Subject: Driverless sweeper for parks, campuses and narrow streets

We clean business parks, campuses and old town streets under contract and want to hand the night rounds to a driverless road sweeper. A person must still be able to climb in and drive it between sites. We expect to take, together with our partner firms, about 200 a year. We want a mid-priced machine: sound and easy to repair, without luxury.

It has to pass 1.8 m between bollards with its mirrors folded, yet clear a strip at least 1.9 m wide in the open. It may be no longer than 4.0 m and no higher than 3.0 m in any working position. Empty, it should weigh under 1.6 t for our trailers. It sweeps at 6 km/h unmanned, travels at 15 km/h with a driver, and climbs short 15 % ramps fully laden.

Sweepings are leaves, bottles, grit and wet sand. It should hold 200 litres, up to 150 kg, and empty without other machinery into our low skips, whose rims are 250 mm high. It carries at least 170 litres of water to keep dust down, and on hot days must also throw a fine mist rearward or to either side.

One charge should give an hour and a half of sweeping with everything running, and an ordinary mains socket should refill it within ten hours. It works outdoors in rain, dust and road spray.

People will walk around it. Anyone beside it or in the cab must be able to stop it, and one fault must not defeat that stop. Touching a kerb or bollard must not mean a repair.

The builder should be a small-series vehicle maker with its own sheet, tube, machining, welding and paint shops, and regular suppliers of castings, mouldings, glass, hydraulics and electronics.

---

**What the rounds demand**

Water (195 kg), litter (200 kg, above the 150 asked) and a driver (100 kg) make a payload of about 500 kg. The empty budget is 1,250 kg, but I estimate that the pieces will come nearer 1,360 kg, so I size the running gear for 1,860 kg, or about 4.5 kN a wheel. The load cases are that weight on a 15 % ramp, potholes, a brush hitting a post, and a full bin hanging out over the tail.

**Picking litter up on a small battery**

Pure suction is the first candidate. Carrying bottles and wet sand takes about 40 m/s in a 180 mm duct, so 1 m³/s. At 5 kPa and 60 % efficiency that is over 8 kW, or 12 kWh in an hour and a half. A 1.5 kW roller that throws the litter up a chute does the same work, and two 600 W fans then only draw dust through filters. The roller wins.

**Wide in the open, narrow at the bollards**

A fixed 1.9 m brush can't pass a 1.8 m gap. The roller therefore covers only the middle 780 mm, and discs feed it. Two 500 mm discs stand between the axles. Two 680 mm discs ride on arms ahead of the cab and swing from 4° to 42°. With the arms out and lowered, a front disc's tips reach 360 + 588 × sin 42° + 340 = 1,093 mm from the middle. Stowed, the mid discs are the widest brushes: 2 × (135 + 410 + 250) = 1,590 mm.

Each disc hangs on two 280 mm links that form a near parallelogram. The links tilt a front disc as it comes down, and the mid discs lean 4° forward, so only the leading part sweeps. The lift rod ends in a slot with 18 mm of free travel. Within that travel it can raise a disc but not press it down. A 270 N gas spring relieves a front head of about 15 kg: 147 − 270 × 108/280 leaves some 43 N on the road. Drag is then about 43 × 0.5 × 0.3 = 6.5 Nm, against the gearmotor's 11 Nm. Lifting takes at most 147 × 280/68 = 605 N of the actuator's 1,500 N.

For knocks, each swing actuator stands on a rocker held by a two-way spring link with 700 N preload. The arm yields at about 700 × 75/600 = 88 N at the disc and returns by itself.

**Roller and belt**

The roller hangs on two 15 mm links keyed to a cross shaft. Its motor sits on one of them, ahead of the pivot, so lifting doesn't change the belt's tension and the motor balances part of the weight. The belt turns 9.5 Nm into 9.5 × 80/31.5 = 24 Nm at about 590 rpm. With roughly 110 N on the road, bristle drag is near 9 Nm; the rest throws litter. Without the motor's balance, lifting 15 kg at 0.24 m would need 35 Nm, or 410 N at the 86 mm crank, from a 1,500 N actuator.

**Emptying into a 250 mm skip**

A tipping bin needs a lifting frame and strong rams to raise a quarter of a tonne that only has to fall. Instead the bin runs out 630 mm on two telescopic slides and its floor opens as two leaves. About 250 kg with the bin puts 1.25 kN on each slide, rated at 2,400 N. The leaves hinge at 547 mm under a central saddle and reach 257 mm down, so they hang about 290 mm above the road and shut again over the load. Hooks past centre hold them, so the load pulls the hooks shut.

**Stacking within 4 m**

The tank and filter box stand on a shelf over the chute and bin, the battery lies under the seat, and the mist cannon sits on the rear roof. A worm motor pans it by 90° each way, an actuator tilts it. On a 15 % side slope its 19 kg, centred 0.21 m out, need about 6 Nm; the pan motor gives 20 Nm. I estimate the tilt force at up to 870 N of 1,500 N.

**Running gear**

One bought rear axle has a 3 kW motor, a differential, drums and a spring-applied parking brake. Two hub motors would need two controllers. The ramp needs 1,860 × 9.81 × (0.15 + 0.02) = 3,100 N. The axle peaks at 850 Nm / 0.2 m = 4,250 N. Four leaf springs, each rated at 600 kg, carry the weight.

The front axle is a solid 50 × 40 bar of S355 with spindles of 42CrMo4 on tapered roller bearings. Turning both wheels at rest takes about 2 × 0.8 × 4,500 × 0.04 = 290 Nm. The column's 25 Nm give 444 Nm through the rack (7.3 mm a radian) and the 130 mm steering arms.

**Frame and body for 200 a year**

Pressed panels and cast nodes would need tools that 200 vehicles can't repay. The frame is welded S235 tube and the skin is 1.5 mm sheet, cut by laser and folded. With 1,400 kg spread over the 1.6 m wheelbase, each 80 × 40 × 3 rail sees 1.37 kNm / 13 cm³ = 105 MPa. That is at rest; potholes and fatigue at the welds must still be worked out, for the front axle too. Plates that carry pins are lasered and reamed; pins and hubs are turned, and shafts are sawn from bright bar. The tank is rotation-moulded, since its hollow shape needs only a simple mould. Actuators, motors, bearings, glass, slides, sensors and most electronics are bought.

**Power, stopping and leads**

The battery holds 51.2 V × 200 Ah = 10.2 kWh. Two contactors in series feed every 48 V drive, and each opens on its own safety channel. Stop buttons sit on both sides and in the cab. The driver's pedal works the rear drums hydraulically without power.

Heavy leads run mainly on the left, signals mainly on the right. Leads hang in loops at the arms and the cannon, and grommets line their holes in deck, shelf, bulkhead and roof. The leads round the filter box lie below its lid, so a cartridge lifts out once its fan is unplugged and removed.

**Assembly and service**

The chassis is welded and coated first. Axles, roller, arms and wheels follow, then filters, tank, switch box and bin. The finished body comes down over them and is screwed from below through oversize holes. The roller slides out to the left once the link and baffle on that side are off. The battery lifts out under the seat's lid.

**Check against the brief**

- Bollards, 1.8 m: met, about 1.6 m with the mirrors folded forward.
- Swept width, 1.9 m: met by geometry. The tips span 2.19 m; I expect about 2.14 m to touch, to be tested.
- Length, 4.0 m: met at 3.60 m on the move with arms in and cannon dipped, and at 3.95 m with the bin out, but missed while the rear door swings. With the arms in and the rear door at a right angle, emptying would take about 4.4 m. So the door opens right back, by 180°, and a key on the switch panel first swings the front arms out to 42°; from disc tips to bin handle that is 776 + 3,176 = 3,952 mm, but the door then stands 0.7 m out beside the body, and while it is being swung there it reaches 776 + 2,560 + 895 = 4,231 mm for a moment. It must become two leaves, one hinged on each side, which reach about 776 + 2,560 + 450 = 3,786 mm; they aren't drawn yet, and the release waits for them.
- Height, 3.0 m: met, 2.68 m with the cannon at 45°.
- Empty mass, 1.6 t: met on the estimate, to be weighed.
- Sweeping at 6 km/h: met, 7 km/h at 1,500 motor rpm. Travel at 15 km/h needs about 3,200 rpm: to be tested.
- Climbing in: laid out, with a step, a floor at 513 mm and a doorway 550 mm wide; to be tried.
- Ramp: met in pull, 4,250 N against 3,100 N. How long the motor bears the 620 Nm this takes must be had from the axle's maker. The rated 280 Nm hold only about 6 % continuously.
- Litter: 150 kg met, with 200 kg allowed for; 200 litres missed. The bin holds about 220 litres to the brim, but half of that lies above the inlet's lower edge. With only some 110 litres below that edge, the inlet, the bin's top and the shelf must go up, by as much as a filling test shows, and the cartridges must be shorter by as much, so that they still lift out; whether their smaller area copes with the dust must be checked. The model that follows doesn't have this change yet, and it holds up the release.
- Bottles, leaves, grit and wet sand: pick-up not shown. The roller's tips run at 9.9 m/s, enough for 5 m of height without drag; the rest needs a test.
- Skip: met unladen, with about 40 mm to spare, and nearer 30 mm when the slides sag. The laden rear springs' sag comes on top and must be worked out.
- Water: met, 195 litres.
- Mist rearward and to both sides: met; its throw is to be tested.
- Running time: to be tested. Roller 1.5, fans 1.65, discs 0.6, travel about 0.8 and the rest about 0.8 kW make 5.35 kW, so 10.2 kWh should last 1.9 hours, less the motors' losses and the battery's reserve, which must be worked in.
- Charging: met, 200 Ah / 25 A = 8 hours.
- Stop: laid out with two channels, to be tested against single faults.
- Rain and spray: to be tested.
- Kerb contact: missed at the front corners and along the sides, otherwise to be tested. The blind-spot lidars there stand 732 mm out, past the body's 625 mm, and only 828 mm above the road, so a bollard a metre high strikes them. They must go up by 400 mm, to 1,228 mm, and their view of the ground beside the machine must then be checked. The model doesn't have this change yet, and it too holds up the release. Further back, the same bollard catches the doors' glass (637 mm out), the stop buttons (661 mm), the covers (662 mm), their latches and handles (the handles 692 mm), and the wing handles of the sill doors (about 670 mm). All need recesses or guards, which aren't drawn yet and hold up the release as well. An arm already swung in can yield inward by only 4° before its stop, but its disc's back then lies 360 + 215 = 575 mm out, within the body's 625 mm. The mid discs have no sideways give but their bristles, and backs of 135 mm radius would stand out past the body, to 135 + 410 + 135 = 680 mm. Their backs are therefore only 75 mm in radius and end at 620 mm; the longer bristles that this takes must be tested on wet sand.
- Price: not costed, which must be done before release. The many small welded plates are the price of avoiding tools.

design.py (build123d, millimetres) builds the pieces and their assembly, and ends with product, the parts list, where each made piece names the folder of its shop programs. Its other words: bodies: what moves as one, the first standing still; joins: how the copies of a body hold; joints: a tree, each at 0 in the pose drawn; stops: copies that meet at the end of a range; loops: pins that close a linkage; couples: gears, screws, belts and cables; followers: pushed along until they touch; rolls: how it runs on the floor; cables: drawn only; order: each copy with the way it comes from, and how far; show: about six seconds of the product at work; along: threaded on before the wire is fixed; digs: goes into the ground; carries: the load of its use; yearly: how many are made in a year; spec: the ratings, loads, sizes and flows of such a product; drives: what moves each axis; tools: tool points with their payload. Part 1 of 8:

FILE: design.py
"""Driverless five-brush road sweeper. z is up, y runs rearward from the sill's front corner, +x is the vehicle's left."""

import math

from build123d import *


SIDES = (1, -1)  # copy 1 is on the left, copy 2 on the right
UP, DOWN, LEFT, RIGHT, BACK, FRONT = (0, 0, 1), (0, 0, -1), (1, 0, 0), (-1, 0, 0), (0, 1, 0), (0, -1, 0)
CUT, FLIP = Mode.SUBTRACT, Rot(180, 0, 0)
CLEAR = {3: 3.4, 4: 4.5, 5: 5.5, 6: 6.6, 8: 9, 10: 11, 12: 13.5, 14: 16}  # clearance holes
PITCH = {3: 0.5, 4: 0.7, 5: 0.8, 6: 1, 8: 1.25, 10: 1.5, 12: 1.75, 14: 2}
CORE = {3: 2.5, 4: 3.3, 5: 4.2, 6: 5, 8: 6.8, 10: 8.5, 12: 10.2, 14: 12}  # tap drills
HUB_KEYWAY = {20: 2.8, 25: 3.3}  # depth by bore, DIN 6885
PILOT = 3.8  # for 4.8 tapping screws
CLINCH, RIVET_NUT = {6: 8.7, 8: 10.5}, 9  # holes for the nuts that give thin sheet and tube their threads

# Outline
HALF, LENGTH, DECK, ROOF = 625, 2550, 510, 2040
SKIN, PLATE, DECK_T, CHEEK, LUG = 1.5, 3, 4, 6, 15
INSIDE, SILL_INSIDE = HALF - SKIN, HALF - PLATE
BOW, BUMPER_LOW = 125, 350
BUMPER_R = (HALF**2 + BOW**2) / (2 * BOW)
LAMP_X, TAIL_LAMP_X, LAMP_Z, SONAR_Z = 400, 520, 425, 405
LAMP_SCREWS, LAMP_LEAD = [(0, -32), (0, 32)], -12
SILL_DOOR_Y, SILL_DOOR_TOP, SILL_LOW, GAP = (778, 1778), 460, 172, 3
SILL_HINGE_Z, SILL_LOCK_Y, SILL_LOCK_Z = (400, 225), 950, (416, 344)
STEP_Y, STEP_Z = (150, 292), 335

# Chassis of 80 x 40 x 3 and 40 x 40 x 2 tube
BEAM_H, TUBE = 80, 40
FRAME_TOP = DECK - DECK_T
FRAME_LOW = FRAME_TOP - BEAM_H
RAIL_X, RAIL_Y = 440, (-52.5, LENGTH - PLATE)
CROSS_LENGTH = 2 * RAIL_X - TUBE
SILL_RAIL_X = SILL_INSIDE - TUBE / 2
OUTRIGGER_Y = (240, 720, 1320, 1840, 2440)
FOOT_X, FOOT_T, FOOT_HOLE = 535, 8, 18  # under a wide washer, each of the body's feet may lie 5 off its place

# Axles
FRONT_AXLE, WHEELBASE, TRACK, TYRE_R, TYRE_W = 480, 1600, 1100, 200, 104
REAR_AXLE = FRONT_AXLE + WHEELBASE
WHEEL_FACE, RIM_T, WHEEL_PCD, HUB_D = TRACK / 2 - 2, 6, 115, 68
SPRING_X, SPRING_HALF, SPRING_W, SPRING_SEAT, SPRING_PACK, SPRING_EYE = 300, 240, 50, 225, 24, 345
SPRING_BOLTS, SPRING_PLATE_T, HANGER_T, HANGER_SLEEVE_D = [(-36, 0), (36, 0)], 15, 5, 18
CENTRE_BOLT, CENTRE_HOLE = (12, 6), (12.2, 7)  # the head of a spring's centre bolt and its hole in the axle, across and deep
KINGPIN_X, STEER_ARM, STEER_LOCK, RACK_EYE_X, RACK_TRAVEL = 436, (32, -130), 35, 260, 69
KNUCKLE_WEB, KNUCKLE_T, KNUCKLE_W = 27, 15, 80
HUB_BEARINGS, BEARING_W = (59, 117), 16.25  # from the kingpin to each 30205 bearing
RACK_Y, RACK_BOLT_X, PINION_OFFSET, COLUMN_RAKE, COLUMN_LENGTH = FRONT_AXLE + STEER_ARM[1], 100, 22, 6, 960
COLUMN_TURN, COLUMN_FOOT_T, COLUMN_WAY = 540, 10, 56
SOCKET_Z, PINCH_X, PINCH_Z, PINCH_HOLE, PINCH_HALF = (65, 95), -10, 80, 8.4, 16  # the pinch bolt of the column's socket lies in a notch across the pinion

# Pivots: one sleeve, bush and end washer for kingpins and arm posts, one pin for all forks
SLEEVE_D, SLEEVE_L, BUSH_D, BUSH_FLANGE, POST_D, END_PLAY = 45, 120, 32, 3, 25, 1
BUSH_TIGHT, BUSH_CLOSURE = 0.05, 0.04  # an ISO 2795 bush as delivered, r7 outside and F7 inside: pressed in over a mandrel, its bore closes to 25 H7
PIVOT_L = SLEEVE_L + 2 * BUSH_FLANGE + END_PLAY
PIN_D, PIN_HOLE, FORK_GAP, FORK_W, EYE_R, LINK_BUSH_D, WASHER_T = 12, 12.2, 16, 28, 15, 16, 4
LUG_RISE, THROAT, TIE_ROD_THROAT = 23, 20, 30
SHORT_CLOSED, SHORT_STROKE, LONG_CLOSED, LONG_STROKE = 175, 50, 255, 100  # actuators, pin to pin
FLOAT = 18  # each lift's pin has so much room in the slot of its rod: the rod only raises a brush, which otherwise rides on the road

# Disc brushes; heights in a lift are taken from the root of its lower link
SWING_X, SWING_Y, SWING_POSE, SWING_RANGE, SWING_LEVER, ARM_REACH = 360, 10, {1: 42, -1: 39}, (4, 42), 75, 600
BRACKET_T, SWING_STOP = 12, (16, 30)
# A swing actuator stands on a rocker that a two-way spring link centres: from 90 N at the disc the arm gives way, by 20 degrees either way
ROCKER_X, ROCKER_R, ROCKER_ANGLE, ROCKER_SWING = 152, 78, 220, 20
LINK, LINK_SPACING, LINK_TAIL, LINK_EYE_R = 280, 40, (-68, -15), 17
RELIEF_TAIL = (-108, -24)  # here a gas spring bears on the lower link and leaves 20 to 55 N of a disc's weight on the road
# Only the front outer part of a disc may touch the road. The upper link rises toward its tip, so a disc dips its outer edge as it comes down, and the mid discs lean forward
UPPER_RISE, MID_ROLL, FRONT_DOWN, MID_DOWN = {"front": 2.5, "mid": 0.5}, 4, 17, 13.2  # degrees; lowered, the leading bristles bend by about 7
DISC_DIP, ROLLER_DIP = 4, 3  # degrees that a lowered brush can sink further, into a hollow
FRONT_DISC, MID_DISC = (340, 215, 130), (250, 75, 120)  # radius at the tips, radius of the back, height; a mid disc's back stays within the body's width
FRONT_RAISED, MID_RAISED, DISC_TOP, DISC_BACK_T = 120, 75, -22, 20
FRONT_LINK_Z, MID_LINK_Z = FRONT_RAISED + FRONT_DISC[2] - DISC_TOP, MID_RAISED + MID_DISC[2] - DISC_TOP
MID_X, MID_Y, MID_REACH = 135, 980, 410
TURRET_Z, MAST_PIN = 60, (-70, 199)
SLEEVE_Z = FRONT_LINK_Z + TURRET_Z + LUG + BUSH_FLANGE
MOTOR_SEAT, MOTOR_TONGUE, ARM_WEB_H = 23, 110, 20
MOTOR_BOLTS = [(x, y) for x in (-40, 40) for y in (-40, 40)]
SHAFT_D, SHAFT_SHOULDER, SHAFT_END, KEY_W = 20, 13, 44.5, 6
DISC_BOLT_R, GUARD_D = 46, 370
DISC_WASHER_T = 2  # wide washers spread the load of a disc's screws, at 8 Nm, on its plastic back
NOZZLE_AT, NOZZLE_H, NOZZLE_INLET = (30, -72), 70, 30  # beside a left motor
NOZZLE_AIM = {"front": (-15, 28), "mid": (-90, 45)}  # round from the arm, and down: the spray lands ahead of the bristles that sweep

# Roller and chute
CRADLE_Y, CRADLE_Z, ROLLER_LINK = 1290, 300, 250
ROLLER_POSE, ROLLER_DOWN, ROLLER_WORN = 17, 35.5, 48  # link angles: raised, with the bristles bent by 5, and the same with 40 worn off them and the stops backed off
ROLLER_STOP = ROLLER_DOWN + ROLLER_DIP
ROLLER_R, ROLLER_HALF, ROLLER_RING_X = 160, 390, 380
WALL_X, WALL_LOW = 397, 85
BAFFLE_X = WALL_X + PLATE
FLANGE_UNIT_H, RING_SCREW_Z, FLANGE_BOLTS = 36, 31.5, [(-49.5, 0), (49.5, 0)]  # UCFL205
ROLLER_LINK_X = BAFFLE_X + FLANGE_UNIT_H + WASHER_T
CRANK_PIN, ROLLER_MOTOR_AT, ROLLER_LUG_Y = (-20, 86), (-137, -38), 1493
ROLLER_MOTOR_BOLTS = [(x, y) for x in (-38, 38) for y in (-38, 38)]
BELT_GROOVE = (9.7, 3)  # width at the mouth and at the floor, for an SPZ belt
BELT_X, PULLEY_W, SMALL_PULLEY_R, LARGE_PULLEY_R = 481, 22, 31.5, 80
BELT_SLACKEN, BELT_TAKE_UP, MOTOR_WASHER_T = 10, 25, 2  # the motor's travel in its slots
BELT_GUARD_POSTS, BELT_GUARD_POST_L, BELT_GUARD_H = [(85, 5), (278, 22)], 55, 45  # along the belt from the motor, and across it
BAFFLE_Y, BAFFLE_TOP, OPENING_Y = (1338, 1730), 417, (1360, 1700)
BAFFLE_SCREWS = [(y, z) for y in (1349, 1721) for z in (125, 400)] + [(1721, 270), (1530, 406)]
SKIRT_SCREW_Y, FLAP_SCREW_X, STRIP_Z, RUBBER_T = (1380, 1530, 1680), (-330, -110, 110, 330), 103, 4
SKIRT_Z, BAFFLE_LOW = 78, 64
STOP_U, STOP_BLOCK_Z, STOP_SCREW_L = 110, 146, 70
CHUTE_FRONT = [(1320, 140), (1320, 420), (1492, 830), (1640, 960), (1791.8, 976)]  # it ends flush with the top of the bin's inlet
CHUTE_BACK = [(1712, WALL_LOW), (1712, 690), (1791, 780)]
MOUTH_Y, MOUTH = 1792, (680, 790, 975)  # width, lower and upper edge of the bin's inlet
CHUTE_WAY_Y, CLOSING_LAP = (1354.5, MOUTH_Y + PLATE), 15  # the deck goes down over the chute; a lapped plate then closes the hole behind it
FLAP_HINGE_X, FLAP_PIN, FLAP_SWING = 250, (1284, 108), 75
FLAP_FACE, BACK_FLAP_FACE = CHUTE_FRONT[0][0] - 1, CHUTE_BACK[0][0] + PLATE / 2

# Shelf, bin, filters and tank
SHELF_Z, SHELF_HALF, SHELF_Y = 1020, 570, (1330, 2500)
SHELF_TOP = SHELF_Z + PLATE
LEG_Y, BEARER_Y = (1360, 1840, SHELF_Y[1]), (1400, 1560)
# The bin runs out over the tail on two telescopic slides, as far as their stops. There the two leaves of its floor are unhooked and swing down
# under a saddle; they stay 280 above the road, so the load drops into a skip up to 250 high, and they shut again above it
BIN_HALF, BIN_Y, BIN_Z, BIN_T, BIN_LIP = 384, (1803, 2495), (528, 1012), 2, (1965, 605)  # the front slopes down to the lip at 45 degrees
BIN_MID, BIN_REACH, SADDLE_EAVES = (BIN_LIP[0] + BIN_Y[1]) / 2, (BIN_Y[1] - BIN_LIP[0]) / 2, 610
BIN_SEAL, FLOOR_SEAL = (14, 11), (16, 6)  # width and free height; they are squeezed to 8 and to 4
BIN_LOCK, BIN_EAR_X, BIN_EAR_Z = (400, 880), 416, (820, 940)
SLIDE_W, SLIDE_H, SLIDE_L, SLIDE_STROKE, SLIDE_Z, SLIDE_RISE = 17, 104, 610, 630, 600, 68  # the moving rail lies so far above the fixed one
SLIDE_Y, SLIDE_SCREWS = BIN_Y[1] - SLIDE_L / 2, [(u, 0) for u in (-240, -80, 80, 240)]
BIN_RAIL_SCREWS, BIN_RAIL_PLAY = [(362, v) for v in (-290, -220, 0, 220, 290)], 3  # slots in the deck let the rails take the bin's own width
BIN_FLOOR_Z, BIN_FLOOR_H, BIN_HINGE_X, BIN_HINGE_Y = 521, 40, 345, 36  # the hinges lie so far from the saddle's middle
BIN_BUFFER, BIN_BUFFER_X, BIN_FLOOR_SWING = (260, 20, 10), 190, 96  # a leaf's heel meets its buffers at 90 degrees, and squeezes them by 2
HOOK_X, HOOK_Z, HOOK_CATCH, HOOK_STOP_R, HOOK_HANDLE, HOOK_SWING, HOOK_STUD_L = 30, 586, (3, -40), 60, 300, 25, 10  # the catch lies past centre: the load draws a hook shut
HOOK_SHAFT_D, HOOK_FLATS, HOOK_TUBE = 16, 12, (21.3, 2.3)  # the front hook is worked from behind, by a shaft in a DN 15 pipe
TAIL_SONAR_X, TAIL_Z = 435, 385
FILTER_HALF, FILTER_Y, FILTER_TOP, FILTER_X, FILTER_D = 385, (1830, 2470), 1480, 187, 324
FILTER_MID, FILTER_L, FILTER_FLOOR, FILTER_LID_T = 2200, 430, 12, 6
CUSHION_T, CUSHION_FREE = 6, 8  # a cartridge's flange floats between two sponge rings, so that its shaker moves the cartridge alone
FAN_RISE = 2 * CUSHION_T + PLATE
FAN_BOLTS = [(x, y) for x in (-160, 160) for y in (-160, 160)]
TANK_HALF, TANK_Y, TANK_H, TANK_R, TANK_WALL = 400, (1335, 1785), 600, 50, 6
TANK_RIB_X, TANK_RIB, TANK_RIB_R = 115, (80, 45, 35), 10  # two upright ribs keep each long wall off the leads: width at the mouth and at the floor, and depth
FILLER_D, FILLER_H, OUTLET_AT, OUTLET_WAY = 90, 30, (-300, -80), 64  # the outlet lies in the floor, so that the tank runs empty
TANK_PLAY, TANK_STOP_H, SIDE_STOP_T = 4, 90, 5
STRAP_Y, STRAP_SCREW_X = (1440, 1680), 480

# Cab and rear body
PILLAR, PILLAR_Y = 60, 70
POST_X = INSIDE - TUBE / 2
B_POST_Y, BULKHEAD_Y = 864, 1267.5
C_POST_Y, D_POST_Y = BULKHEAD_Y - TUBE / 2, LENGTH - SKIN - TUBE / 2
SKIN_FRONT, SKIN_LAP, CANT_LOW = PILLAR_Y + PILLAR / 2, 12, ROOF - SKIN - TUBE
BOW_Y = (B_POST_Y, C_POST_Y, 2000, 2220, D_POST_Y)
SEAT_BASE_Y, SEAT_BASE_Z, SEAT_Y = 735, 873, 990
SEAT_Z, BATTERY_WAY, LID_LAP = SEAT_BASE_Z + PLATE, (860, 414), 31  # the battery lifts out under the seat's lid
LID_SCREWS = [(x, SEAT_Y + y) for x in (-300, 300) for y in (-222, 222)]
SEAT_BOLTS = [(x, y) for x in (-150, 150) for y in (-140, 140)]
SCREEN_EDGE_Y, SCREEN_BOW, FASCIA_LOW = 45, 30, 1900
SCREEN_T, SCREEN_LIP, SCREEN_BEAD, SCREEN_FRAME_T, SCREEN_RAIL_H, SCREEN_STILE_W, SCREEN_LEDGE_W = 6, 4, (24, 4), 2, 30, 50, 18
SCREEN_DEPTH = SCREEN_T + SCREEN_BEAD[1]
FASCIA_Y, FASCIA_FLAT, CAP_Y, CAP_Z, CROWN_Z, CROWN_X, SHOULDER_X, BROW_Z = -35, 360, 165, 2130, 2176, 320, 430, 2100
DISPLAY_W, DISPLAY_H, DISPLAY_Z = 530, 134, 1975
DISPLAY_SCREWS = [(x, y) for x in (-255, 255) for y in (-57, 57)]
LIDAR_Y, PEDESTAL_H, PEDESTAL_L, LIDAR_BASE_H, AERIAL_X = 86, 47, 152, 47, 525
LIDAR_BOLT_R, LIDAR_BASE_BOLT_R = 38, 64
RADIO_AERIAL_AT = (545, 1660)
DOOR_OUTLINE = [(118, 522), (725, 522), (725, 872), (842, 906), (842, 1962), (118, 1962)]
DOOR_OPENING = [(150, 548), (700, 548), (700, 892), (818, 926), (818, 1936), (150, 1936)]
SEAL_T, GLASS_T, TRIM_T, TRIM_LIP = 4, 5, 2, 8
DOOR_SEAL, PANEL_FOAM = (12, 6), 5.5  # width and free height of the door's seal, free height of the others; all are squeezed to SEAL_T
SHOULDER_D, KNOB_THREAD = 10, 7  # knob screws
DOOR_X = HALF + SEAL_T
GLASS_X = DOOR_X + PLATE + GLASS_T
DOOR_AXIS_X, DOOR_HINGE_Z, DOOR_SWING, STRAP_HOLES, LEAF_HOLES = 650, (1035, 1760), 175, (-134, -84), (-27, 27)
DOOR_LOCK, DOOR_KNOB_Y, KNOB_L = (185, 1200), 512, 25
DOOR_BUTTONS = [(158, 732), (219, 1786)]
LOCK_SCREWS, LOCK_REACH, CAM_RAMP, HANDLE_SEAT, INNER_HANDLE = [(0, -20), (0, 20)], 12.2, 4.5, (12, 24), 7
QUARTER_OUTLINE = [(890, 922), (1137, 962), (1137, 1955), (890, 1955)]
QUARTER_OPENING = [(935, 975), (1090, 1000), (1090, 1900), (935, 1900)]
QUARTER_SCREWS = [(y, z) for y in (912, 1113) for z in (1090, 1785)]
HATCH_OUTLINE = [(752, 528), (1144, 528), (1144, 940), (752, 870)]
HATCH_OPENING = [(792, 575), (1104, 575), (1104, 862), (792, 862)]
HATCH_SCREWS, STOP_BUTTON = [(772, 555), (1124, 555), (772, 835), (1124, 905)], (890, 835)
COVER_Y, COVER_Z, COVER_X, GROOVE_X, COVER_SWING = (1275, 2465), (722, 1959), 662, 629, 85
COVER_MID, COVER_HINGE_OFFSET = sum(COVER_Y) / 2, 345
GROOVES = [(1703, 1603, 1575, 1474), (1291, 1188, 1151, 1052)]
PANEL_Z, PANEL_DEPTH = (547, 712), 12
LATCH_Z, LATCH_HOLES, HANDLE_Z, HANDLE_HOLES = 690, (-30, -80), 758, (-70, 70)
LATCH_PLATE = (-114, 18, -48, 48)
STRUT_BASE, STRUT_TIP, STUD_D, STUD_L, STUD_PLAY = (590, 1330), (606, 1740), 14, 19, 0.3
HINGE_RISE = 10
STIFFENER, HINGE_RAIL_L = 20, COVER_Y[1] - COVER_Y[0] - 2 * PLATE  # square tube behind the hinges on thin sheet, and on the rear door
REAR_DOOR_HALF, REAR_DOOR_TOP, REAR_HINGE_Z, REAR_LOCK = 450, 1100, (620, 990), (-385, 960)
REAR_FRAME_Y, REAR_RAIL_HALF, REAR_RAIL_Z, REAR_STILE_X = LENGTH - SKIN - STIFFENER / 2, 430, (535, 1075), 350  # the stiles stand inboard of the bin's locks
TAIL_SENSOR_Z, SENSOR_WINDOW = 1300, (92, 84, 6)
MIRROR_X, MIRROR_Y, MIRROR_ARM_Z, MIRROR_ROD, MIRROR_BASE_T, MIRROR_Z = 890, 42, (1832, 1730), 12, 5, 1510
MIRROR_FOLD, MIRROR_AIM = {1: 0, -1: 30}, {1: 0, -1: 23}
MIRROR_KNEE, MIRROR_BEND_R, MIRROR_ARM_END, MIRROR_SCREW_Z, MIRROR_SWING = 25, 50, 1470, (1692, 1870), (-30, 70)
SWIVEL_X, SWIVEL_W = INSIDE + MIRROR_BASE_T + 12, 16
CORNER_Z, CORNER_LEAD_Z, CORNER_REACH, CORNER_SCREWS = 930, 870, 100, [(-16, 0), (16, 0)]
NOSE_BOX, NOSE_Y, NOSE_SCREWS = (210, 120, 150), -118, [(-62, 0), (62, 0)]

# Cab floor and controls
FLOOR_HALF, FLOOR_Y, FLOOR_T = 560, (108, 730), 3
FLOOR_TOP = DECK + FLOOR_T
FLOOR_SCREWS = [(x, y) for x in (-520, 520) for y in (140, 670)]
PEDAL_X, PEDAL_Y, PEDAL_PIVOT, PEDAL_ANGLE, PEDAL_STROKE = (200, -180, -320), 380, (35, 24), 35, 15  # flap, brake, accelerator
PEDAL_SCREWS = [(-48, 0), (48, 0)]
PUSH_ROD_Y, PUSH_ROD_D, RESERVOIR_X, RESERVOIR_D = -13, 10, 87, 30  # the master cylinder hangs under the brake pedal
BRAKE_STROKE, BRAKE_ARM, BRAKE_ROLLER_D = 20, PEDAL_PIVOT[0] - PUSH_ROD_Y, 16  # the pedal's roller bears on the push rod's flat end, and is level with the pivot at half stroke
CONSOLE_Y, CONSOLE_H, CONSOLE_HALF, CONSOLE_LEAN = 205, 490, 110, 25
CONSOLE_SCREWS, MONITOR_SCREWS = [(s * x, CONSOLE_Y + y) for x, y in ((70, -30), (80, 70)) for s in SIDES], [(-37.5, 0), (37.5, 0)]
COLUMN_Y = RACK_Y + PINION_OFFSET + (FLOOR_TOP - TYRE_R) * math.tan(math.radians(COLUMN_RAKE))
COLUMN_SCREWS = [(x, COLUMN_Y + y) for x in (-50, 50) for y in (-55, 55)]
SWITCH_PANEL_AT, SWITCH_PANEL_SCREWS = (-400, 900), [(0, -70), (0, 70)]

# Mist cannon; its duct's sizes are taken from the tilt axis
CANNON_Y, TILT_Z, TILT_POSE, TILT_RANGE = 2110, 2112, 5, (-10, 45)
DUCT_R, DUCT_Y, TILT_LUG_Y, TILT_BASE = 160, (-65, 485), 310, (45, -46)
KEEL_Z, KEEL_W, KEEL_T = 23, 60, 8
DUCT_AXIS = KEEL_Z + KEEL_T + DUCT_R * math.cos(math.radians(30))
AIR_SLOT_W, BARREL_Y, STAY_W, STAY_LAP = 11, 70, 12, 40
RING_T, GRILLE_T = 5, 4
DUCT_BORE, DUCT_SCREW_R, FAN_SCREW_R, PAN_PAD_T, PAN_POST_L, POST_SCREW_Z = 240, 138, 26, 6, 33, 14
POST_CAP_T, COLLAR_H, V_RING_H, SEAL_WASHER_T = 5, 8, 7, 1

# Electrics
BATTERY, BATTERY_Y = (780, 400, 280), 990
BATTERY_BOLTS = [(x, y) for x in (-405, 405) for y in (-160, 160)]
BOX_X, BOX_Y, BOX_H, BOX_DEPTH, BOX_T, BOX_GAP = 410, (1745, 2450), 460, 140, 6, 14
BOX_FOOT, BOX_NOTCH_Y = (40, 88), (1880, 2345)  # the foot is narrower beside the grommets
BOX_FOOT_SCREWS = [(480, 1815), (480, 2380)]
BOX_COVER_SCREWS = [(y, SHELF_TOP + z) for y in (BOX_Y[0] + 12, BOX_Y[1] - 12) for z in (80, 400)]
BOARD, BOARD_T, BOARD_AT, STANDOFF = (160, 100), 1.6, (2300, 1370), 10
BOARD_HOLES = [(x, y) for x in (-75, 0, 75) for y in (-45, 45)]
TERMINAL_V, TERMINALS = -38, {"supply": 60, "bus": 38, "contactors": 16, "front lamps": -16, "tail lamps": -32, "valves": -54}
# Bought cases: length, width, height, and the middle of each on the deck, the shelf or the box's back
ON_DECK = {"Pump": ((190, 100, 100), (-520, 1600)), "Brake unit": ((220, 110, 130), (-520, 2100)), "Charger": ((280, 110, 90), (520, 1620)), "Buffer battery": ((185, 80, 170), (525, 2100)),
           "Isolator": ((70, 70, 60), (520, 950))}
ON_SHELF = {"Computer": ((240, 110, 170), (-505, 2060)), "Safety controller": ((150, 100, 50), (-505, 2340))}
IN_BOX = {"Traction controller": ((200, 150, 75), (2030, 1370)), "Converter": ((170, 100, 65), (2310, 1170)), "Steering relay": ((50, 40, 45), (2365, 1270)), "Main fuse": ((90, 50, 40), (1950, 1130)), "Fuse block": ((110, 50, 75), (2120, 1110)),
          "Key contactor": ((80, 50, 60), (2290, 1070)), "Precharge unit": ((60, 40, 45), (2215, 1268))}
CAB_HUB, CAB_HUB_Z = (130, 90, 40), 800  # in the console
FUSE_BOX, FUSE_BOX_Y, MANIFOLD, MANIFOLD_Y = (220, 120, 60), 600, (80, 40, 30), 505  # under the deck
CONTACTOR, CONTACTORS_AT = (60, 55, 75), [(1950, 1220), (2090, 1220)]
DECK_WAYS = [(520, 1400, 70), (-520, 1400, 70), (-520, 1130, 30), (0, 300, 40), (60, -4, 12), (-490, 1930, 30)]  # x, y and the grommet's bore
SHELF_WAYS = [(495, 1920, 50), (503, 2020, 40), (523, 2080, 30), (505, 2300, 70), (-505, 1850, 70)]
BULKHEAD_WAYS = [(485, 600, 50), (-470, 600, 40), (-470, 1960, 40)]
ROOF_LEADS, ROOF_GROMMET_L = [(-5, 0), (5, 0)], 6
ROOF_WAY, LIDAR_WAY, PILLAR_WAY = (0, CANNON_Y - 180, 30), 20, 8  # the cannon's hose and lead come up ahead of all that pans, and reach it in a free loop on either side
# These leads leave the switch box's back one above the other, and are tied to lacing bars round the filter box, below its lid: the room above the cartridges stays free
BOX_LEADS = {"stop": 6, "computer": 8, "brake": 10, "valves": 5, "safety": 5, "work bus": 5, "pump": 6, "cannon": 8, "right fan": 10, "left fan": 10}
BOX_LEAD_Z = {name: 1335 + 14 * k for k, name in enumerate(BOX_LEADS)}
LACING_D, LACING_BEND_R, LACING_RISE, LACING_L, LACING_X, LACING_Y = 6, 8, 20, 160, (-300, 0, 300), (1930, 2120, 2260)
LOOM_X, LOOM_Y = -FILTER_HALF - LACING_RISE - 8, FILTER_Y[0] - LACING_RISE - 8
ENTRY_Y, ENTRY_Z = (LOOM_Y - 12, LOOM_Y + 12), (min(BOX_LEAD_Z.values()) - 10, max(BOX_LEAD_Z.values()) + 10)
CABLE_POST, CABLE_POST_AT, CABLE_POST_TOP = 30, (-RAIL_X, 1900), CANT_LOW - 50  # the roof's leads and the cannon's hose climb it
GROMMET_WALLS, GROMMET_L = 4, 12  # a hole is so much wider than its grommet's bore


# ---------------------------------------------------------------- Sketch and feature helpers

def polar(r, angle):
    return r * math.cos(math.radians(angle)), r * math.sin(math.radians(angle))


def circle_of(r, count, start=0):
    return [polar(r, start + 360 * k / count) for k in range(count)]


def oblong(x0, x1, y0, y1):
    return [(x0, y0), (x1, y0), (x1, y1), (x0, y1)]


def mirrored(points):
    """The points of the +x half of an outline, followed by those of the other half."""
    return [*points, *((-p[0], *p[1:]) for p in reversed(points))]


def shape(points, r=0, mode=Mode.ADD):
    """A closed outline in the open sketch; its corners have the radius r, or their own as a third number."""
    corners, spots, edges = [Vector(*p[:2]) for p in points], [], []
    for k, corner in enumerate(corners):
        radius = points[k][2] if len(points[k]) > 2 else r
        a, b = (corners[k - 1] - corner).normalized(), (corners[(k + 1) % len(corners)] - corner).normalized()
        half = math.radians(a.get_angle(b)) / 2
        reach = radius / math.tan(half)
        spots.append((corner + a * reach, corner + (a + b).normalized() * (radius / math.sin(half) - radius), corner + b * reach) if radius else (corner,))
    for spot, following in zip(spots, spots[1:] + spots[:1]):
        if len(spot) == 3:
            edges.append(Edge.make_three_point_arc(*spot))
        if (spot[-1] - following[0]).length > 1e-6:
            edges.append(Edge.make_line(spot[-1], following[0]))
    add(Face(Wire(edges)), mode=mode)


def strip(points, t, r=None):
    """The section of a folded sheet in the open sketch: points on its middle line, thickness t, inside radius r."""
    line, flanks = [Vector(*p) for p in points], ([], [])
    ways = [(b - a).normalized() for a, b in zip(line, line[1:])]
    for k, point in enumerate(line):
        before, after = ways[max(k - 1, 0)], ways[min(k, len(ways) - 1)]
        across = Vector(0, 0, 1).cross(before + after) / (1 + before.dot(after)) * (t / 2)
        turn = before.cross(after).Z
        for flank, side in zip(flanks, SIDES):
            spot = point + across * side
            flank.append((spot.X, spot.Y, 0 if abs(turn) < 1e-9 else (r or t) + t * (turn * side < 0)))
    shape(flanks[0] + flanks[1][::-1])


def holes(points, d):
    with Locations(*points):
        Circle(d / 2, mode=CUT)


def discs(points, r):
    with Locations(*points):
        Circle(r)


def ways(points):
    """Holes for grommets, each with its own size."""
    for x, y, bore in points:
        holes([(x, y)], bore + GROMMET_WALLS)


def slab(x0, x1, y0, y1, z0, z1, r=0, mode=Mode.ADD):
    """A block in the open part, its upright edges rounded to r."""
    with BuildSketch(Plane.XY.offset(z0)) as plan:
        shape(oblong(x0, x1, y0, y1), r)
    extrude(plan.sketch, z1 - z0, dir=UP, mode=mode)


def rod(d, start, end, mode=Mode.ADD):
    """A cylinder in the open part."""
    way = Vector(end) - Vector(start)
    add(Solid.make_cylinder(d / 2, way.length, Plane(start, z_dir=way)), mode=mode)


def bores(points, d, z0, z1):
    for x, y in points:
        rod(d, (x, y, z0), (x, y, z1), CUT)


def turned(profile, mode=Mode.ADD, plane=Plane.XZ):
    """Revolves a profile of (radius, z) about z, or about another plane's second axis, in the open part."""
    with BuildSketch(plane) as section:
        shape(profile)
    revolve(section.sketch, Axis((0, 0, 0), plane.y_dir), mode=mode)


def box_tube(w, h, wall, length, r=None):
    """A length of hollow section along z in the open part."""
    r = r or wall + 2
    with BuildSketch() as section:
        RectangleRounded(w, h, r)
        RectangleRounded(w - 2 * wall, h - 2 * wall, r - wall, mode=CUT)
    extrude(section.sketch, length)


def pan(points, t, height):
    """A sheet with a flange folded up at each edge, in the open part; the points go counter-clockwise round its flat floor."""
    with BuildSketch() as floor:
        shape(points)
    extrude(floor.sketch, t, dir=UP)
    for a, b in zip(map(Vector, points), map(Vector, points[1:] + points[:1])):
        with BuildSketch(Plane((a + b) / 2, x_dir=(b - a).cross(Vector(UP)), z_dir=a - b)) as section:
            strip([(-t, t / 2), (1.5 * t, t / 2), (1.5 * t, height)], t)
        extrude(section.sketch, (b - a).length / 2 - t, both=True)


def blind_tap(d, depth, z, way, plane=Plane.XZ):
    """A tapped hole on the axis from the face at z, with the deeper core hole and its drill point."""
    core, floor = CORE[d], depth + 3 * PITCH[d]
    turned([(0, z), (d / 2, z), (d / 2, z + way * depth), (core / 2, z + way * depth), (core / 2, z + way * floor), (0, z + way * (floor + 0.3 * core))], CUT, plane)


def keyway(bore, width, z0, z1):
    """A hub's keyway to DIN 6885, on the +x side."""
    slab(0, bore / 2 + HUB_KEYWAY[bore], -width / 2, width / 2, z0, z1, mode=CUT)


def at(origin, z=UP, x=None):
    """A place whose z axis, and x axis if given, point those ways."""
    return Location(Plane(origin, x_dir=x or (BACK if abs(Vector(z).normalized().X) > 0.99 else LEFT if abs(Vector(z).X) < 1e-9 else Vector(UP).cross(Vector(z))), z_dir=z))


def spot(place, x=0, y=0, z=0):
    return (place * Pos(x, y, z)).position


def way(place, x=0, y=0, z=0):
    return spot(place, x, y, z) - place.position


def flank(s, x, y, z, across=BACK):
    """A place on the side s that faces outward."""
    return at((s * x, y, z), (s, 0, 0), across)


def over(place, points, z=0):
    """Places for screws that go down into a place's xy plane."""
    return [place * Pos(x, y, z) for x, y in points]


def under(place, points, z=0):
    """Places for screws that come up from behind a place's xy plane."""
    return [place * Pos(x, y, -z) * FLIP for x, y in points]


def copies(piece, places):
    return [place * piece for place in places]


# ---------------------------------------------------------------- Chassis

CROSS_Y = (FRONT_AXLE - SPRING_HALF, FRONT_AXLE + SPRING_HALF, MID_Y, CRADLE_Y - TUBE, REAR_AXLE - SPRING_HALF, REAR_AXLE + SPRING_HALF, RAIL_Y[1] - TUBE / 2, RAIL_Y[0] + TUBE / 2)
SPRINGS = [(s * SPRING_X, y) for y in (FRONT_AXLE, REAR_AXLE) for s in SIDES]
FEET = [(s * FOOT_X, y) for y in (PILLAR_Y + 16, C_POST_Y, D_POST_Y - 6) for s in SIDES]
LEGS = [(s * RAIL_X, y) for s in SIDES for y in LEG_Y]
PEDAL_HOLES = [(x + u, PEDAL_Y + v) for x in PEDAL_X for u, v in PEDAL_SCREWS]


def ears(size):
    """The two screw holes of a bought case."""
    return [(-size[0] / 2 - 10, 0), (size[0] / 2 + 10, 0)]


FUSE_BOX_SCREWS = [(x, y) for size, y in ((FUSE_BOX, FUSE_BOX_Y), (MANIFOLD, MANIFOLD_Y)) for x, _ in ears(size)]
BIN_RAIL_HOLES = [(s * x, SLIDE_Y + v) for s in SIDES for x, v in BIN_RAIL_SCREWS]


def lengthwise(cases):
    return [(x, y + u) for size, (x, y) in cases.values() for u, _ in ears(size)]


DECK_NUTS = {6: FLOOR_SCREWS + PEDAL_HOLES[:2] + PEDAL_HOLES[4:] + CONSOLE_SCREWS + lengthwise(ON_DECK), 8: COLUMN_SCREWS + [(x, BATTERY_Y + y) for x, y in BATTERY_BOLTS]}
SHELF_NUTS = [(s * STRAP_SCREW_X, y) for s in SIDES for y in STRAP_Y] + BOX_FOOT_SCREWS + lengthwise(ON_SHELF)


def on_bumper(x, z):
    """A place on the bumper's face."""
    y = BUMPER_R - BOW - math.sqrt(BUMPER_R**2 - x**2)
    return at((x, y, z), (x, y - BUMPER_R + BOW, 0))


def make_rail():
    with BuildPart() as part:
        box_tube(TUBE, BEAM_H, 3, RAIL_Y[1] - RAIL_Y[0])
    return part.part


def make_cross_member():
    with BuildPart() as part:
        box_tube(TUBE, BEAM_H, 3, CROSS_LENGTH)
    return part.part


def make_sill_rail():
    with BuildPart() as part:
        box_tube(TUBE, TUBE, 2, RAIL_Y[1] - 5)
    return part.part


def make_outrigger():
    with BuildPart() as part:
        box_tube(TUBE, TUBE, 2, SILL_RAIL_X - RAIL_X - TUBE)
    return part.part


def master_cylinder_holes():
    holes([(PEDAL_X[1], PEDAL_Y + PUSH_ROD_Y)], PUSH_ROD_D + 4)
    holes([(PEDAL_X[1] + RESERVOIR_X, PEDAL_Y)], RESERVOIR_D + 4)


def make_deck():
    with BuildPart() as part:
        with BuildSketch():
            with Locations((0, BUMPER_R - BOW)):
                Circle(BUMPER_R)
            shape(oblong(-SILL_INSIDE, SILL_INSIDE, -BOW - 1, RAIL_Y[1]), mode=Mode.INTERSECT)
            shape(oblong(-BAFFLE_X, BAFFLE_X, *CHUTE_WAY_Y), mode=CUT)
            holes(FEET, FOOT_HOLE)
            for d, points in DECK_NUTS.items():
                holes(points, CLINCH[d])
            holes(FUSE_BOX_SCREWS + PEDAL_HOLES[2:4], CLEAR[6])
            holes(LEGS, 20)  # plug welds to the rails; they also mark the legs' places
            with Locations(*BIN_RAIL_HOLES):
                SlotCenterToCenter(2 * BIN_RAIL_PLAY, CLEAR[6], mode=CUT)
            master_cylinder_holes()
            holes([(s * SWING_X, SWING_Y) for s in SIDES], 18)  # the driver reaches the arm posts' screws
            holes([(0, COLUMN_Y)], COLUMN_WAY)
            ways(DECK_WAYS)
        extrude(amount=DECK_T)
    return part.part


def make_bumper():
    with BuildPart() as part:
        with BuildSketch(Plane.XY.offset(BUMPER_LOW)):
            with Locations((0, BUMPER_R - BOW)):
                Circle(BUMPER_R)
                Circle(BUMPER_R - PLATE, mode=CUT)
            far = 2 * SILL_INSIDE, BUMPER_R - BOW - 2 * math.sqrt(BUMPER_R**2 - SILL_INSIDE**2)
            shape([(0, BUMPER_R - BOW), *mirrored([far])], mode=Mode.INTERSECT)
        extrude(amount=FRAME_TOP - BUMPER_LOW)
        for s in SIDES:
            with Locations(on_bumper(s * LAMP_X, LAMP_Z)):
                bores(LAMP_SCREWS, 3, -5, 1)
                bores([(0, LAMP_LEAD)], 14, -5, 1)
        with Locations(on_bumper(0, SONAR_Z)):
            bores([(0, 0)], 20.5, -5, 1)
    return part.part


def make_sill():
    with BuildPart() as part:
        with BuildSketch(Plane.YZ):
            rear_arch = [(2330, 190), (2255, 404, 20), (1925, 404, 20), (1850, SILL_LOW)]
            doorway = [(SILL_DOOR_Y[1], SILL_LOW), (SILL_DOOR_Y[1], SILL_DOOR_TOP, 2), (SILL_DOOR_Y[0], SILL_DOOR_TOP, 2), (SILL_DOOR_Y[0], 315)]
            front_arch = [(732, 315), (660, 410, 20), (360, 410, 20), (STEP_Y[1], 325), (STEP_Y[0], 325), (STEP_Y[0], BUMPER_LOW)]
            shape([(-1, DECK), (LENGTH, DECK), (LENGTH, BUMPER_LOW), (2460, 190), *rear_arch, *doorway, *front_arch, (-1, BUMPER_LOW)])
            shape([(175, 348, 5), (275, 348, 5), (275, 422, 48), (175, 422, 48)], mode=CUT)  # toe hole
        extrude(amount=PLATE / 2, both=True)
    return part.part


def make_step():
    with BuildPart() as part:
        with BuildSketch():
            half = (STEP_Y[1] - STEP_Y[0]) / 2
            shape([(0, -half), (24, -half, 10), (24, half, 10), (0, half)])
        extrude(amount=CHEEK)
    return part.part


def make_tail_plate():
    with BuildPart() as part:
        with BuildSketch(Plane.XZ):
            shape(oblong(-SILL_INSIDE, SILL_INSIDE, BUMPER_LOW, DECK))
            holes([(s * TAIL_LAMP_X + x, LAMP_Z + z) for s in SIDES for x, z in LAMP_SCREWS], 3)
            holes([(s * TAIL_LAMP_X, LAMP_Z + LAMP_LEAD) for s in SIDES], 14)
            holes(mirrored([(TAIL_SONAR_X, TAIL_Z)]), 20.5)
        extrude(amount=PLATE)
    return part.part


def make_sill_door():
    with BuildPart() as part:
        with BuildSketch(Plane.YZ):
            front, rear, top = SILL_DOOR_Y[0] + GAP, SILL_DOOR_Y[1] - GAP, SILL_DOOR_TOP - GAP
            shape([(front, top), (rear, top), (rear, SILL_LOW), (1265, SILL_LOW), (1178, 281), (front, 281)], 4)
            holes([(SILL_LOCK_Y, z) for z in SILL_LOCK_Z], 19)
            holes([(SILL_LOCK_Y, z + v) for z in SILL_LOCK_Z for _, v in LOCK_SCREWS], CLEAR[4])
        extrude(amount=PLATE / 2, both=True)
    return part.part


def make_keeper():  # door stop and catch for the cam locks
    with BuildPart() as part:
        with BuildSketch():
            shape(oblong(-25, 25, -146, 0), 3)
        extrude(amount=6, both=True)
    return part.part


HANGER_HALF, HANGER_W = SPRING_W / 2 + 0.5 + HANGER_T, 50
HANGER_LINE = mirrored([(HANGER_HALF - HANGER_T / 2, SPRING_EYE - FRAME_LOW - 22), (HANGER_HALF - HANGER_T / 2, -HANGER_T / 2)])


def make_spring_hanger():
    with BuildPart() as part:
        with BuildSketch(Plane.XZ):
            strip(HANGER_LINE, HANGER_T)
        extrude(amount=HANGER_W / 2, both=True)
        rod(12.5, (-40, 0, SPRING_EYE - FRAME_LOW), (40, 0, SPRING_EYE - FRAME_LOW), CUT)
    return part.part


HANGER_SLEEVE_L, DAMPER_TOP = 2 * (HANGER_HALF - HANGER_T), FRAME_TOP - LUG_RISE


def make_hanger_sleeve():  # its bolt clamps it between the hanger's cheeks, and the spring runs on it
    with BuildPart() as part:
        r, half = HANGER_SLEEVE_D / 2 - 0.03, HANGER_SLEEVE_L / 2
        turned([(PIN_HOLE / 2, -half), (r - 0.5, -half), (r, 0.5 - half), (r, half - 0.5), (r - 0.5, half), (PIN_HOLE / 2, half)])
    return part.part


def make_damper_bracket():
    with BuildPart() as part:
        with BuildSketch(Plane.XZ):
            reach = CROSS_LENGTH / 2 - SPRING_X
            shape([(-EYE_R, -EYE_R, 14), (25, -EYE_R, 20), (reach, -45), (reach, LUG_RISE), (-EYE_R, LUG_RISE)])
            holes([(0, 0)], PIN_HOLE)
        extrude(amount=CHEEK / 2, both=True)
    return part.part


def make_pivot_sleeve():
    with BuildPart() as part:
        outer, bore = SLEEVE_D / 2, BUSH_D / 2
        turned([(bore + 0.5, 0), (outer - 0.5, 0), (outer, 0.5), (outer, SLEEVE_L - 0.5), (outer - 0.5, SLEEVE_L), (bore + 0.5, SLEEVE_L), (bore, SLEEVE_L - 0.5), (bore, 0.5)])
    return part.part


def make_swing_bracket():  # ties an arm's sleeve into the corner of the frame
    with BuildPart() as part:
        with BuildSketch():
            shape([(-70, -58), (95, -58), (95, 60), (60, 60), (26, 8), (-26, 0), (-70, -30)], 3)
            holes([(0, 0)], SLEEVE_D)
        extrude(amount=BRACKET_T / 2, both=True)
    return part.part


def make_swing_stop():
    with BuildPart() as part:
        t, width = SWING_STOP
        slab(-t / 2, t / 2, -width / 2, width / 2, 0, FRAME_LOW - BRACKET_T - FRONT_LINK_Z - TURRET_Z - GAP)
    return part.part


def make_actuator_post():
    with BuildPart() as part:
        box_tube(TUBE, TUBE, 2, FRAME_LOW - FRONT_LINK_Z - TURRET_Z + 10)
    return part.part


def lug(t):
    with BuildPart() as part:
        with BuildSketch(Plane.XZ):
            shape([(-EYE_R, 0), (EYE_R, 0), (EYE_R, LUG_RISE + EYE_R, EYE_R), (-EYE_R, LUG_RISE + EYE_R, EYE_R)])
            holes([(0, LUG_RISE)], PIN_HOLE)
        extrude(amount=t / 2, both=True)
    return part.part


def make_actuator_lug():
    return lug(LUG)


def make_fork_ear():
    return lug(CHEEK)


def make_mid_cheek():
    with BuildPart() as part:
        with BuildSketch(Plane.XZ):
            shape([(-22, -20, 15), (22, -20, 15), (45, FRAME_LOW - MID_LINK_Z), (-22, FRAME_LOW - MID_LINK_Z)])
            holes([(0, 0), (0, LINK_SPACING)], PIN_HOLE)
        extrude(amount=CHEEK / 2, both=True)
    return part.part


def make_mid_web():  # joins a mid disc's two cheeks into one post
    with BuildPart() as part:
        slab(-TUBE / 2, TUBE / 2, -FORK_GAP / 2, FORK_GAP / 2, TURRET_Z, FRAME_LOW - MID_LINK_Z)
    return part.part


# ---------------------------------------------------------------- Roller chamber, chute, shelf and bin

def along_link(u, v=0, angle=ROLLER_POSE):
    """A point u along the roller's link and v above it, as y and z from the cross shaft."""
    (a, b), (c, d) = polar(u, -angle), polar(v, 90 - angle)
    return a + c, b + d


ROLLER_AT = along_link(ROLLER_LINK)
STOP_TIP = along_link(STOP_U, -30, ROLLER_STOP)
STOP_Y, STOP_Z = CRADLE_Y + STOP_TIP[0] - 4.4, CRADLE_Z + STOP_TIP[1]


def make_chamber_wall():
    with BuildPart() as part:
        with BuildSketch(Plane.YZ):
            opening = [(OPENING_Y[0], WALL_LOW), *((y, BAFFLE_TOP - 22, 60) for y in OPENING_Y), (OPENING_Y[1], WALL_LOW)]
            chute = [(BAFFLE_Y[1], WALL_LOW), (BAFFLE_Y[1], FRAME_LOW), (MOUTH_Y, FRAME_TOP), (MOUTH_Y, SHELF_Z), (1635, SHELF_Z), (1505, 908), (CHUTE_WAY_Y[0], DECK), (CHUTE_WAY_Y[0], FRAME_TOP)]
            front = [(CRADLE_Y - 20, FRAME_TOP), (CRADLE_Y - 20, FRAME_LOW), (CRADLE_Y - 40, FRAME_LOW), (CRADLE_Y - 40, 225), (1315, WALL_LOW)]
            shape(opening + chute + front)
            holes([(CRADLE_Y, CRADLE_Z)], 30)
            holes([(CRADLE_Y, CRADLE_Z + u) for u, _ in FLANGE_BOLTS], CLEAR[14])
            holes(BAFFLE_SCREWS, CLINCH[6])
        extrude(amount=PLATE / 2, both=True)
    return part.part


def make_chute_front():
    with BuildPart() as part:
        with BuildSketch(Plane.YZ):
            strip(CHUTE_FRONT, 2)
        extrude(amount=WALL_X, both=True)
    return part.part


def make_chute_back():
    with BuildPart() as part:
        with BuildSketch(Plane.YZ):
            strip([*CHUTE_BACK[:2], (CHUTE_BACK[2][0] - 0.2, CHUTE_BACK[2][1])], PLATE)
        extrude(amount=WALL_X, both=True)
        for x in FLAP_SCREW_X:
            rod(CLINCH[6], (x, CHUTE_BACK[0][0] - 2, STRIP_Z), (x, CHUTE_BACK[0][0] + 2, STRIP_Z), CUT)
    return part.part


def make_closing_plate():  # welded tight all round, it keeps the road's dust and spray out of the body
    with BuildPart() as part:
        with BuildSketch():
            wing = BAFFLE_X + CLOSING_LAP / 2
            shape(mirrored([(WALL_X, BACK_FLAP_FACE), (WALL_X, MOUTH_Y), (wing, MOUTH_Y), (wing, CHUTE_WAY_Y[1] + CLOSING_LAP, 4)]))
        extrude(amount=PLATE)
    return part.part


MOUTH_WINDOW = oblong(-MOUTH[0] / 2, MOUTH[0] / 2, MOUTH[1], MOUTH[2])
SHELF_WINDOW = oblong(-BIN_HALF + 28, BIN_HALF - 28, FILTER_Y[0] + 15, FILTER_Y[1] - 15)


def hollow_seal(opening, r, size, plane):
    """A hollow rubber profile round an opening; its round flanks lead a sliding edge in."""
    with BuildPart() as part:  # the hollow isn't drawn
        with BuildSketch(plane):
            shape(opening, r)
            offset(amount=size[0])
            shape(opening, r, CUT)
        extrude(amount=size[1] / 2, both=True)
        fillet(part.faces().filter_by(plane).edges(), size[1] / 2 - 0.5)
    return part.part


def make_chute_mouth():
    with BuildPart() as part:
        with BuildSketch(Plane.XZ):
            shape(oblong(-BAFFLE_X, BAFFLE_X, MOUTH[1] - 35, SHELF_Z))
            shape(MOUTH_WINDOW, 10, CUT)
        extrude(amount=PLATE)
    return part.part


def make_mouth_gasket():
    return hollow_seal(MOUTH_WINDOW, 10, BIN_SEAL, Plane.XZ)


def make_leg():
    with BuildPart() as part:
        box_tube(TUBE, TUBE, 2, SHELF_Z - TUBE - DECK)
    return part.part


def make_shelf_beam():
    with BuildPart() as part:
        box_tube(TUBE, TUBE, 2, LEG_Y[2] + TUBE / 2 - SHELF_Y[0])
    return part.part

def make_bearer():
    with BuildPart() as part:
        box_tube(TUBE, TUBE, 2, CROSS_LENGTH)
    return part.part


def make_shelf():
    with BuildPart() as part:
        with BuildSketch(Plane.XZ.offset(-SHELF_Y[1])):
            strip(mirrored([(SHELF_HALF - PLATE / 2, -35), (SHELF_HALF - PLATE / 2, PLATE / 2)]), PLATE)
        extrude(amount=SHELF_Y[1] - SHELF_Y[0])
        with BuildSketch():
            shape(SHELF_WINDOW, 10)
            discs(SHELF_NUTS, CLINCH[6] / 2)
            discs([(OUTLET_AT[0], sum(TANK_Y) / 2 + OUTLET_AT[1])], OUTLET_WAY / 2)
            for x, y, bore in SHELF_WAYS:
                discs([(x, y)], (bore + GROMMET_WALLS) / 2)
        extrude(amount=PLATE, mode=CUT)
    return part.part


def make_rim_gasket():
    return hollow_seal(SHELF_WINDOW, 10, BIN_SEAL, Plane.XY)


def make_bin_rail():
    with BuildPart() as part:
        web = BIN_HALF + SLIDE_W + CHEEK / 2
        with BuildSketch(Plane.XZ):
            strip([(BIN_RAIL_SCREWS[0][0] - 20, DECK + CHEEK / 2), (web, DECK + CHEEK / 2), (web, SLIDE_Z + 20)], CHEEK)
        extrude(amount=SLIDE_L / 2, both=True)
        bores(BIN_RAIL_SCREWS, 6, DECK, DECK + CHEEK)
        for u, _ in SLIDE_SCREWS:
            rod(CLEAR[6], (web - CHEEK, u, SLIDE_Z), (web + CHEEK, u, SLIDE_Z), CUT)
    return part.part


def slide_section(play=0):
    """A slide's rail: across it, and out from the face that it is screwed to."""
    return mirrored([(10 + play, 0), (10 + play, 5 - play), (14 + play, 5 - play), (14 + play, 12 + play)])


def make_slide_rail():  # its balls, stops and detents aren't drawn
    with BuildPart() as part:
        with BuildSketch(Plane.YZ):
            shape(slide_section())
        extrude(amount=SLIDE_L / 2, both=True)
        bores(SLIDE_SCREWS, 6, 0, 12)
    return part.part


def make_slide_runner():
    with BuildPart() as part:
        with BuildSketch(Plane.XZ):
            shape(oblong(1, SLIDE_W - 1, (SLIDE_RISE - SLIDE_H) / 2, (SLIDE_RISE + SLIDE_H) / 2), 2)
            shape([(SLIDE_W - out, v) for v, out in slide_section(0.05)], mode=CUT)
            shape([(out, SLIDE_RISE - v) for v, out in slide_section(0.05)], mode=CUT)
        extrude(amount=SLIDE_L / 2, both=True)
    return part.part


BIN_SLOPE = [(BIN_LIP[0], BIN_Z[0]), BIN_LIP, (BIN_Y[0], BIN_LIP[1] + BIN_LIP[0] - BIN_Y[0])]
BIN_HINGE_Z, SADDLE_HALF = BIN_FLOOR_Z + PLATE + LUG_RISE, BIN_HINGE_Y + LUG_RISE
BIN_FLOOR_HALF, BIN_FLOOR_Y = BIN_HALF + 2, (BIN_HINGE_Y - EYE_R - 2, BIN_REACH + 2)  # a leaf's flat, from the saddle's middle
HOOK_SEAT = BIN_REACH + HOOK_STUD_L
HOOK_SHAFT_HALF = HOOK_SEAT + CHEEK - 0.3


def tube_way(y0, y1):
    """The hole for the hook tube, in the open part."""
    rod(HOOK_TUBE[0] + 0.2, (-HOOK_X, y0, HOOK_Z), (-HOOK_X, y1, HOOK_Z), CUT)


def make_bin_trough():  # the bin's top and sides
    with BuildPart() as part:
        with BuildSketch(Plane.XZ.offset(-BIN_Y[1] + PLATE)):
            side = BIN_HALF - BIN_T / 2
            strip(mirrored([(side, BIN_Z[0]), (side, BIN_Z[1] - BIN_T / 2)]), BIN_T)
        extrude(amount=BIN_Y[1] - BIN_Y[0] - PLATE)
        with BuildSketch(Plane.YZ):
            shape([*BIN_SLOPE, (BIN_Y[0], BIN_Z[0])])
            shape(oblong(BIN_MID - SADDLE_HALF, BIN_MID + SADDLE_HALF, DECK, SADDLE_EAVES - 10), 8)  # the leaves' heels swing up under the saddle
        extrude(amount=BIN_HALF, both=True, mode=CUT)
        with BuildSketch(Plane.XY.offset(BIN_Z[1])):
            shape(SHELF_WINDOW, 10)
        extrude(amount=-BIN_T, mode=CUT)
        with BuildSketch(Plane.YZ):
            discs([(SLIDE_Y + u, SLIDE_Z + SLIDE_RISE) for u, _ in SLIDE_SCREWS], CLEAR[6] / 2)
        extrude(amount=BIN_HALF, both=True, mode=CUT)
    return part.part


def make_bin_front():
    with BuildPart() as part:
        half, top = BIN_HALF - BIN_T, BIN_Z[1] - BIN_T
        with BuildSketch(Plane.YZ):
            strip([(y + BIN_T / 2, z + (z > BIN_Z[0])) for y, z in BIN_SLOPE] + [(BIN_Y[0] + BIN_T / 2, top)], BIN_T)
        extrude(amount=half, both=True)
        fillet(part.edges().filter_by(Axis.Y).group_by(Axis.Z)[-1], BIN_T + 1)
        with BuildSketch(Plane.XZ.offset(-BIN_Y[0])):
            shape(MOUTH_WINDOW, 10)
        extrude(amount=-BIN_T, mode=CUT)
        tube_way(BIN_LIP[0], BIN_LIP[0] + BIN_T)
    return part.part


def make_bin_saddle():  # carries the floor's hinges, and sheds the load to both sides
    with BuildPart() as part:
        wall = SADDLE_HALF + PLATE / 2
        with BuildSketch(Plane.YZ):
            strip([(wall, BIN_Z[0]), (wall, SADDLE_EAVES), (0, SADDLE_EAVES + wall), (-wall, SADDLE_EAVES), (-wall, BIN_Z[0])], PLATE)
        extrude(amount=BIN_HALF - BIN_T, both=True)
        tube_way(-wall - PLATE, wall + PLATE)
    return part.part


def make_bin_back():  # its ears carry two locks, whose cams draw the bin onto its gasket behind the rear legs
    with BuildPart() as part:
        with BuildSketch(Plane.XZ):
            ear = [(BIN_HALF, BIN_EAR_Z[0]), (BIN_EAR_X, BIN_EAR_Z[0]), (BIN_EAR_X, BIN_EAR_Z[1]), (BIN_HALF, BIN_EAR_Z[1])]
            shape(mirrored([(BIN_HALF, BIN_Z[0]), *ear, (BIN_HALF, BIN_Z[1])]), 4)
            holes(mirrored([BIN_LOCK]), 19)
            holes(mirrored([(BIN_LOCK[0], BIN_LOCK[1] + v) for _, v in LOCK_SCREWS]), CLEAR[4])
        extrude(amount=PLATE)
        tube_way(-PLATE, 0)
    return part.part


BIN_HANDLE = [(-150, 0, 0), (-150, 46, 0), (150, 46, 0), (150, 0, 0)]


def bent_rod(points, d, r):
    """A round rod along straights and bends of radius r, in the open part."""
    with BuildLine() as path:
        FilletPolyline(*points, radius=r)
    with BuildSketch(Plane(points[0], z_dir=Vector(points[1]) - Vector(points[0]))) as section:
        Circle(d / 2)
    sweep(section.sketch, path.line)


def make_bin_handle():
    with BuildPart() as part:
        bent_rod(BIN_HANDLE, 10, 20)
    return part.part
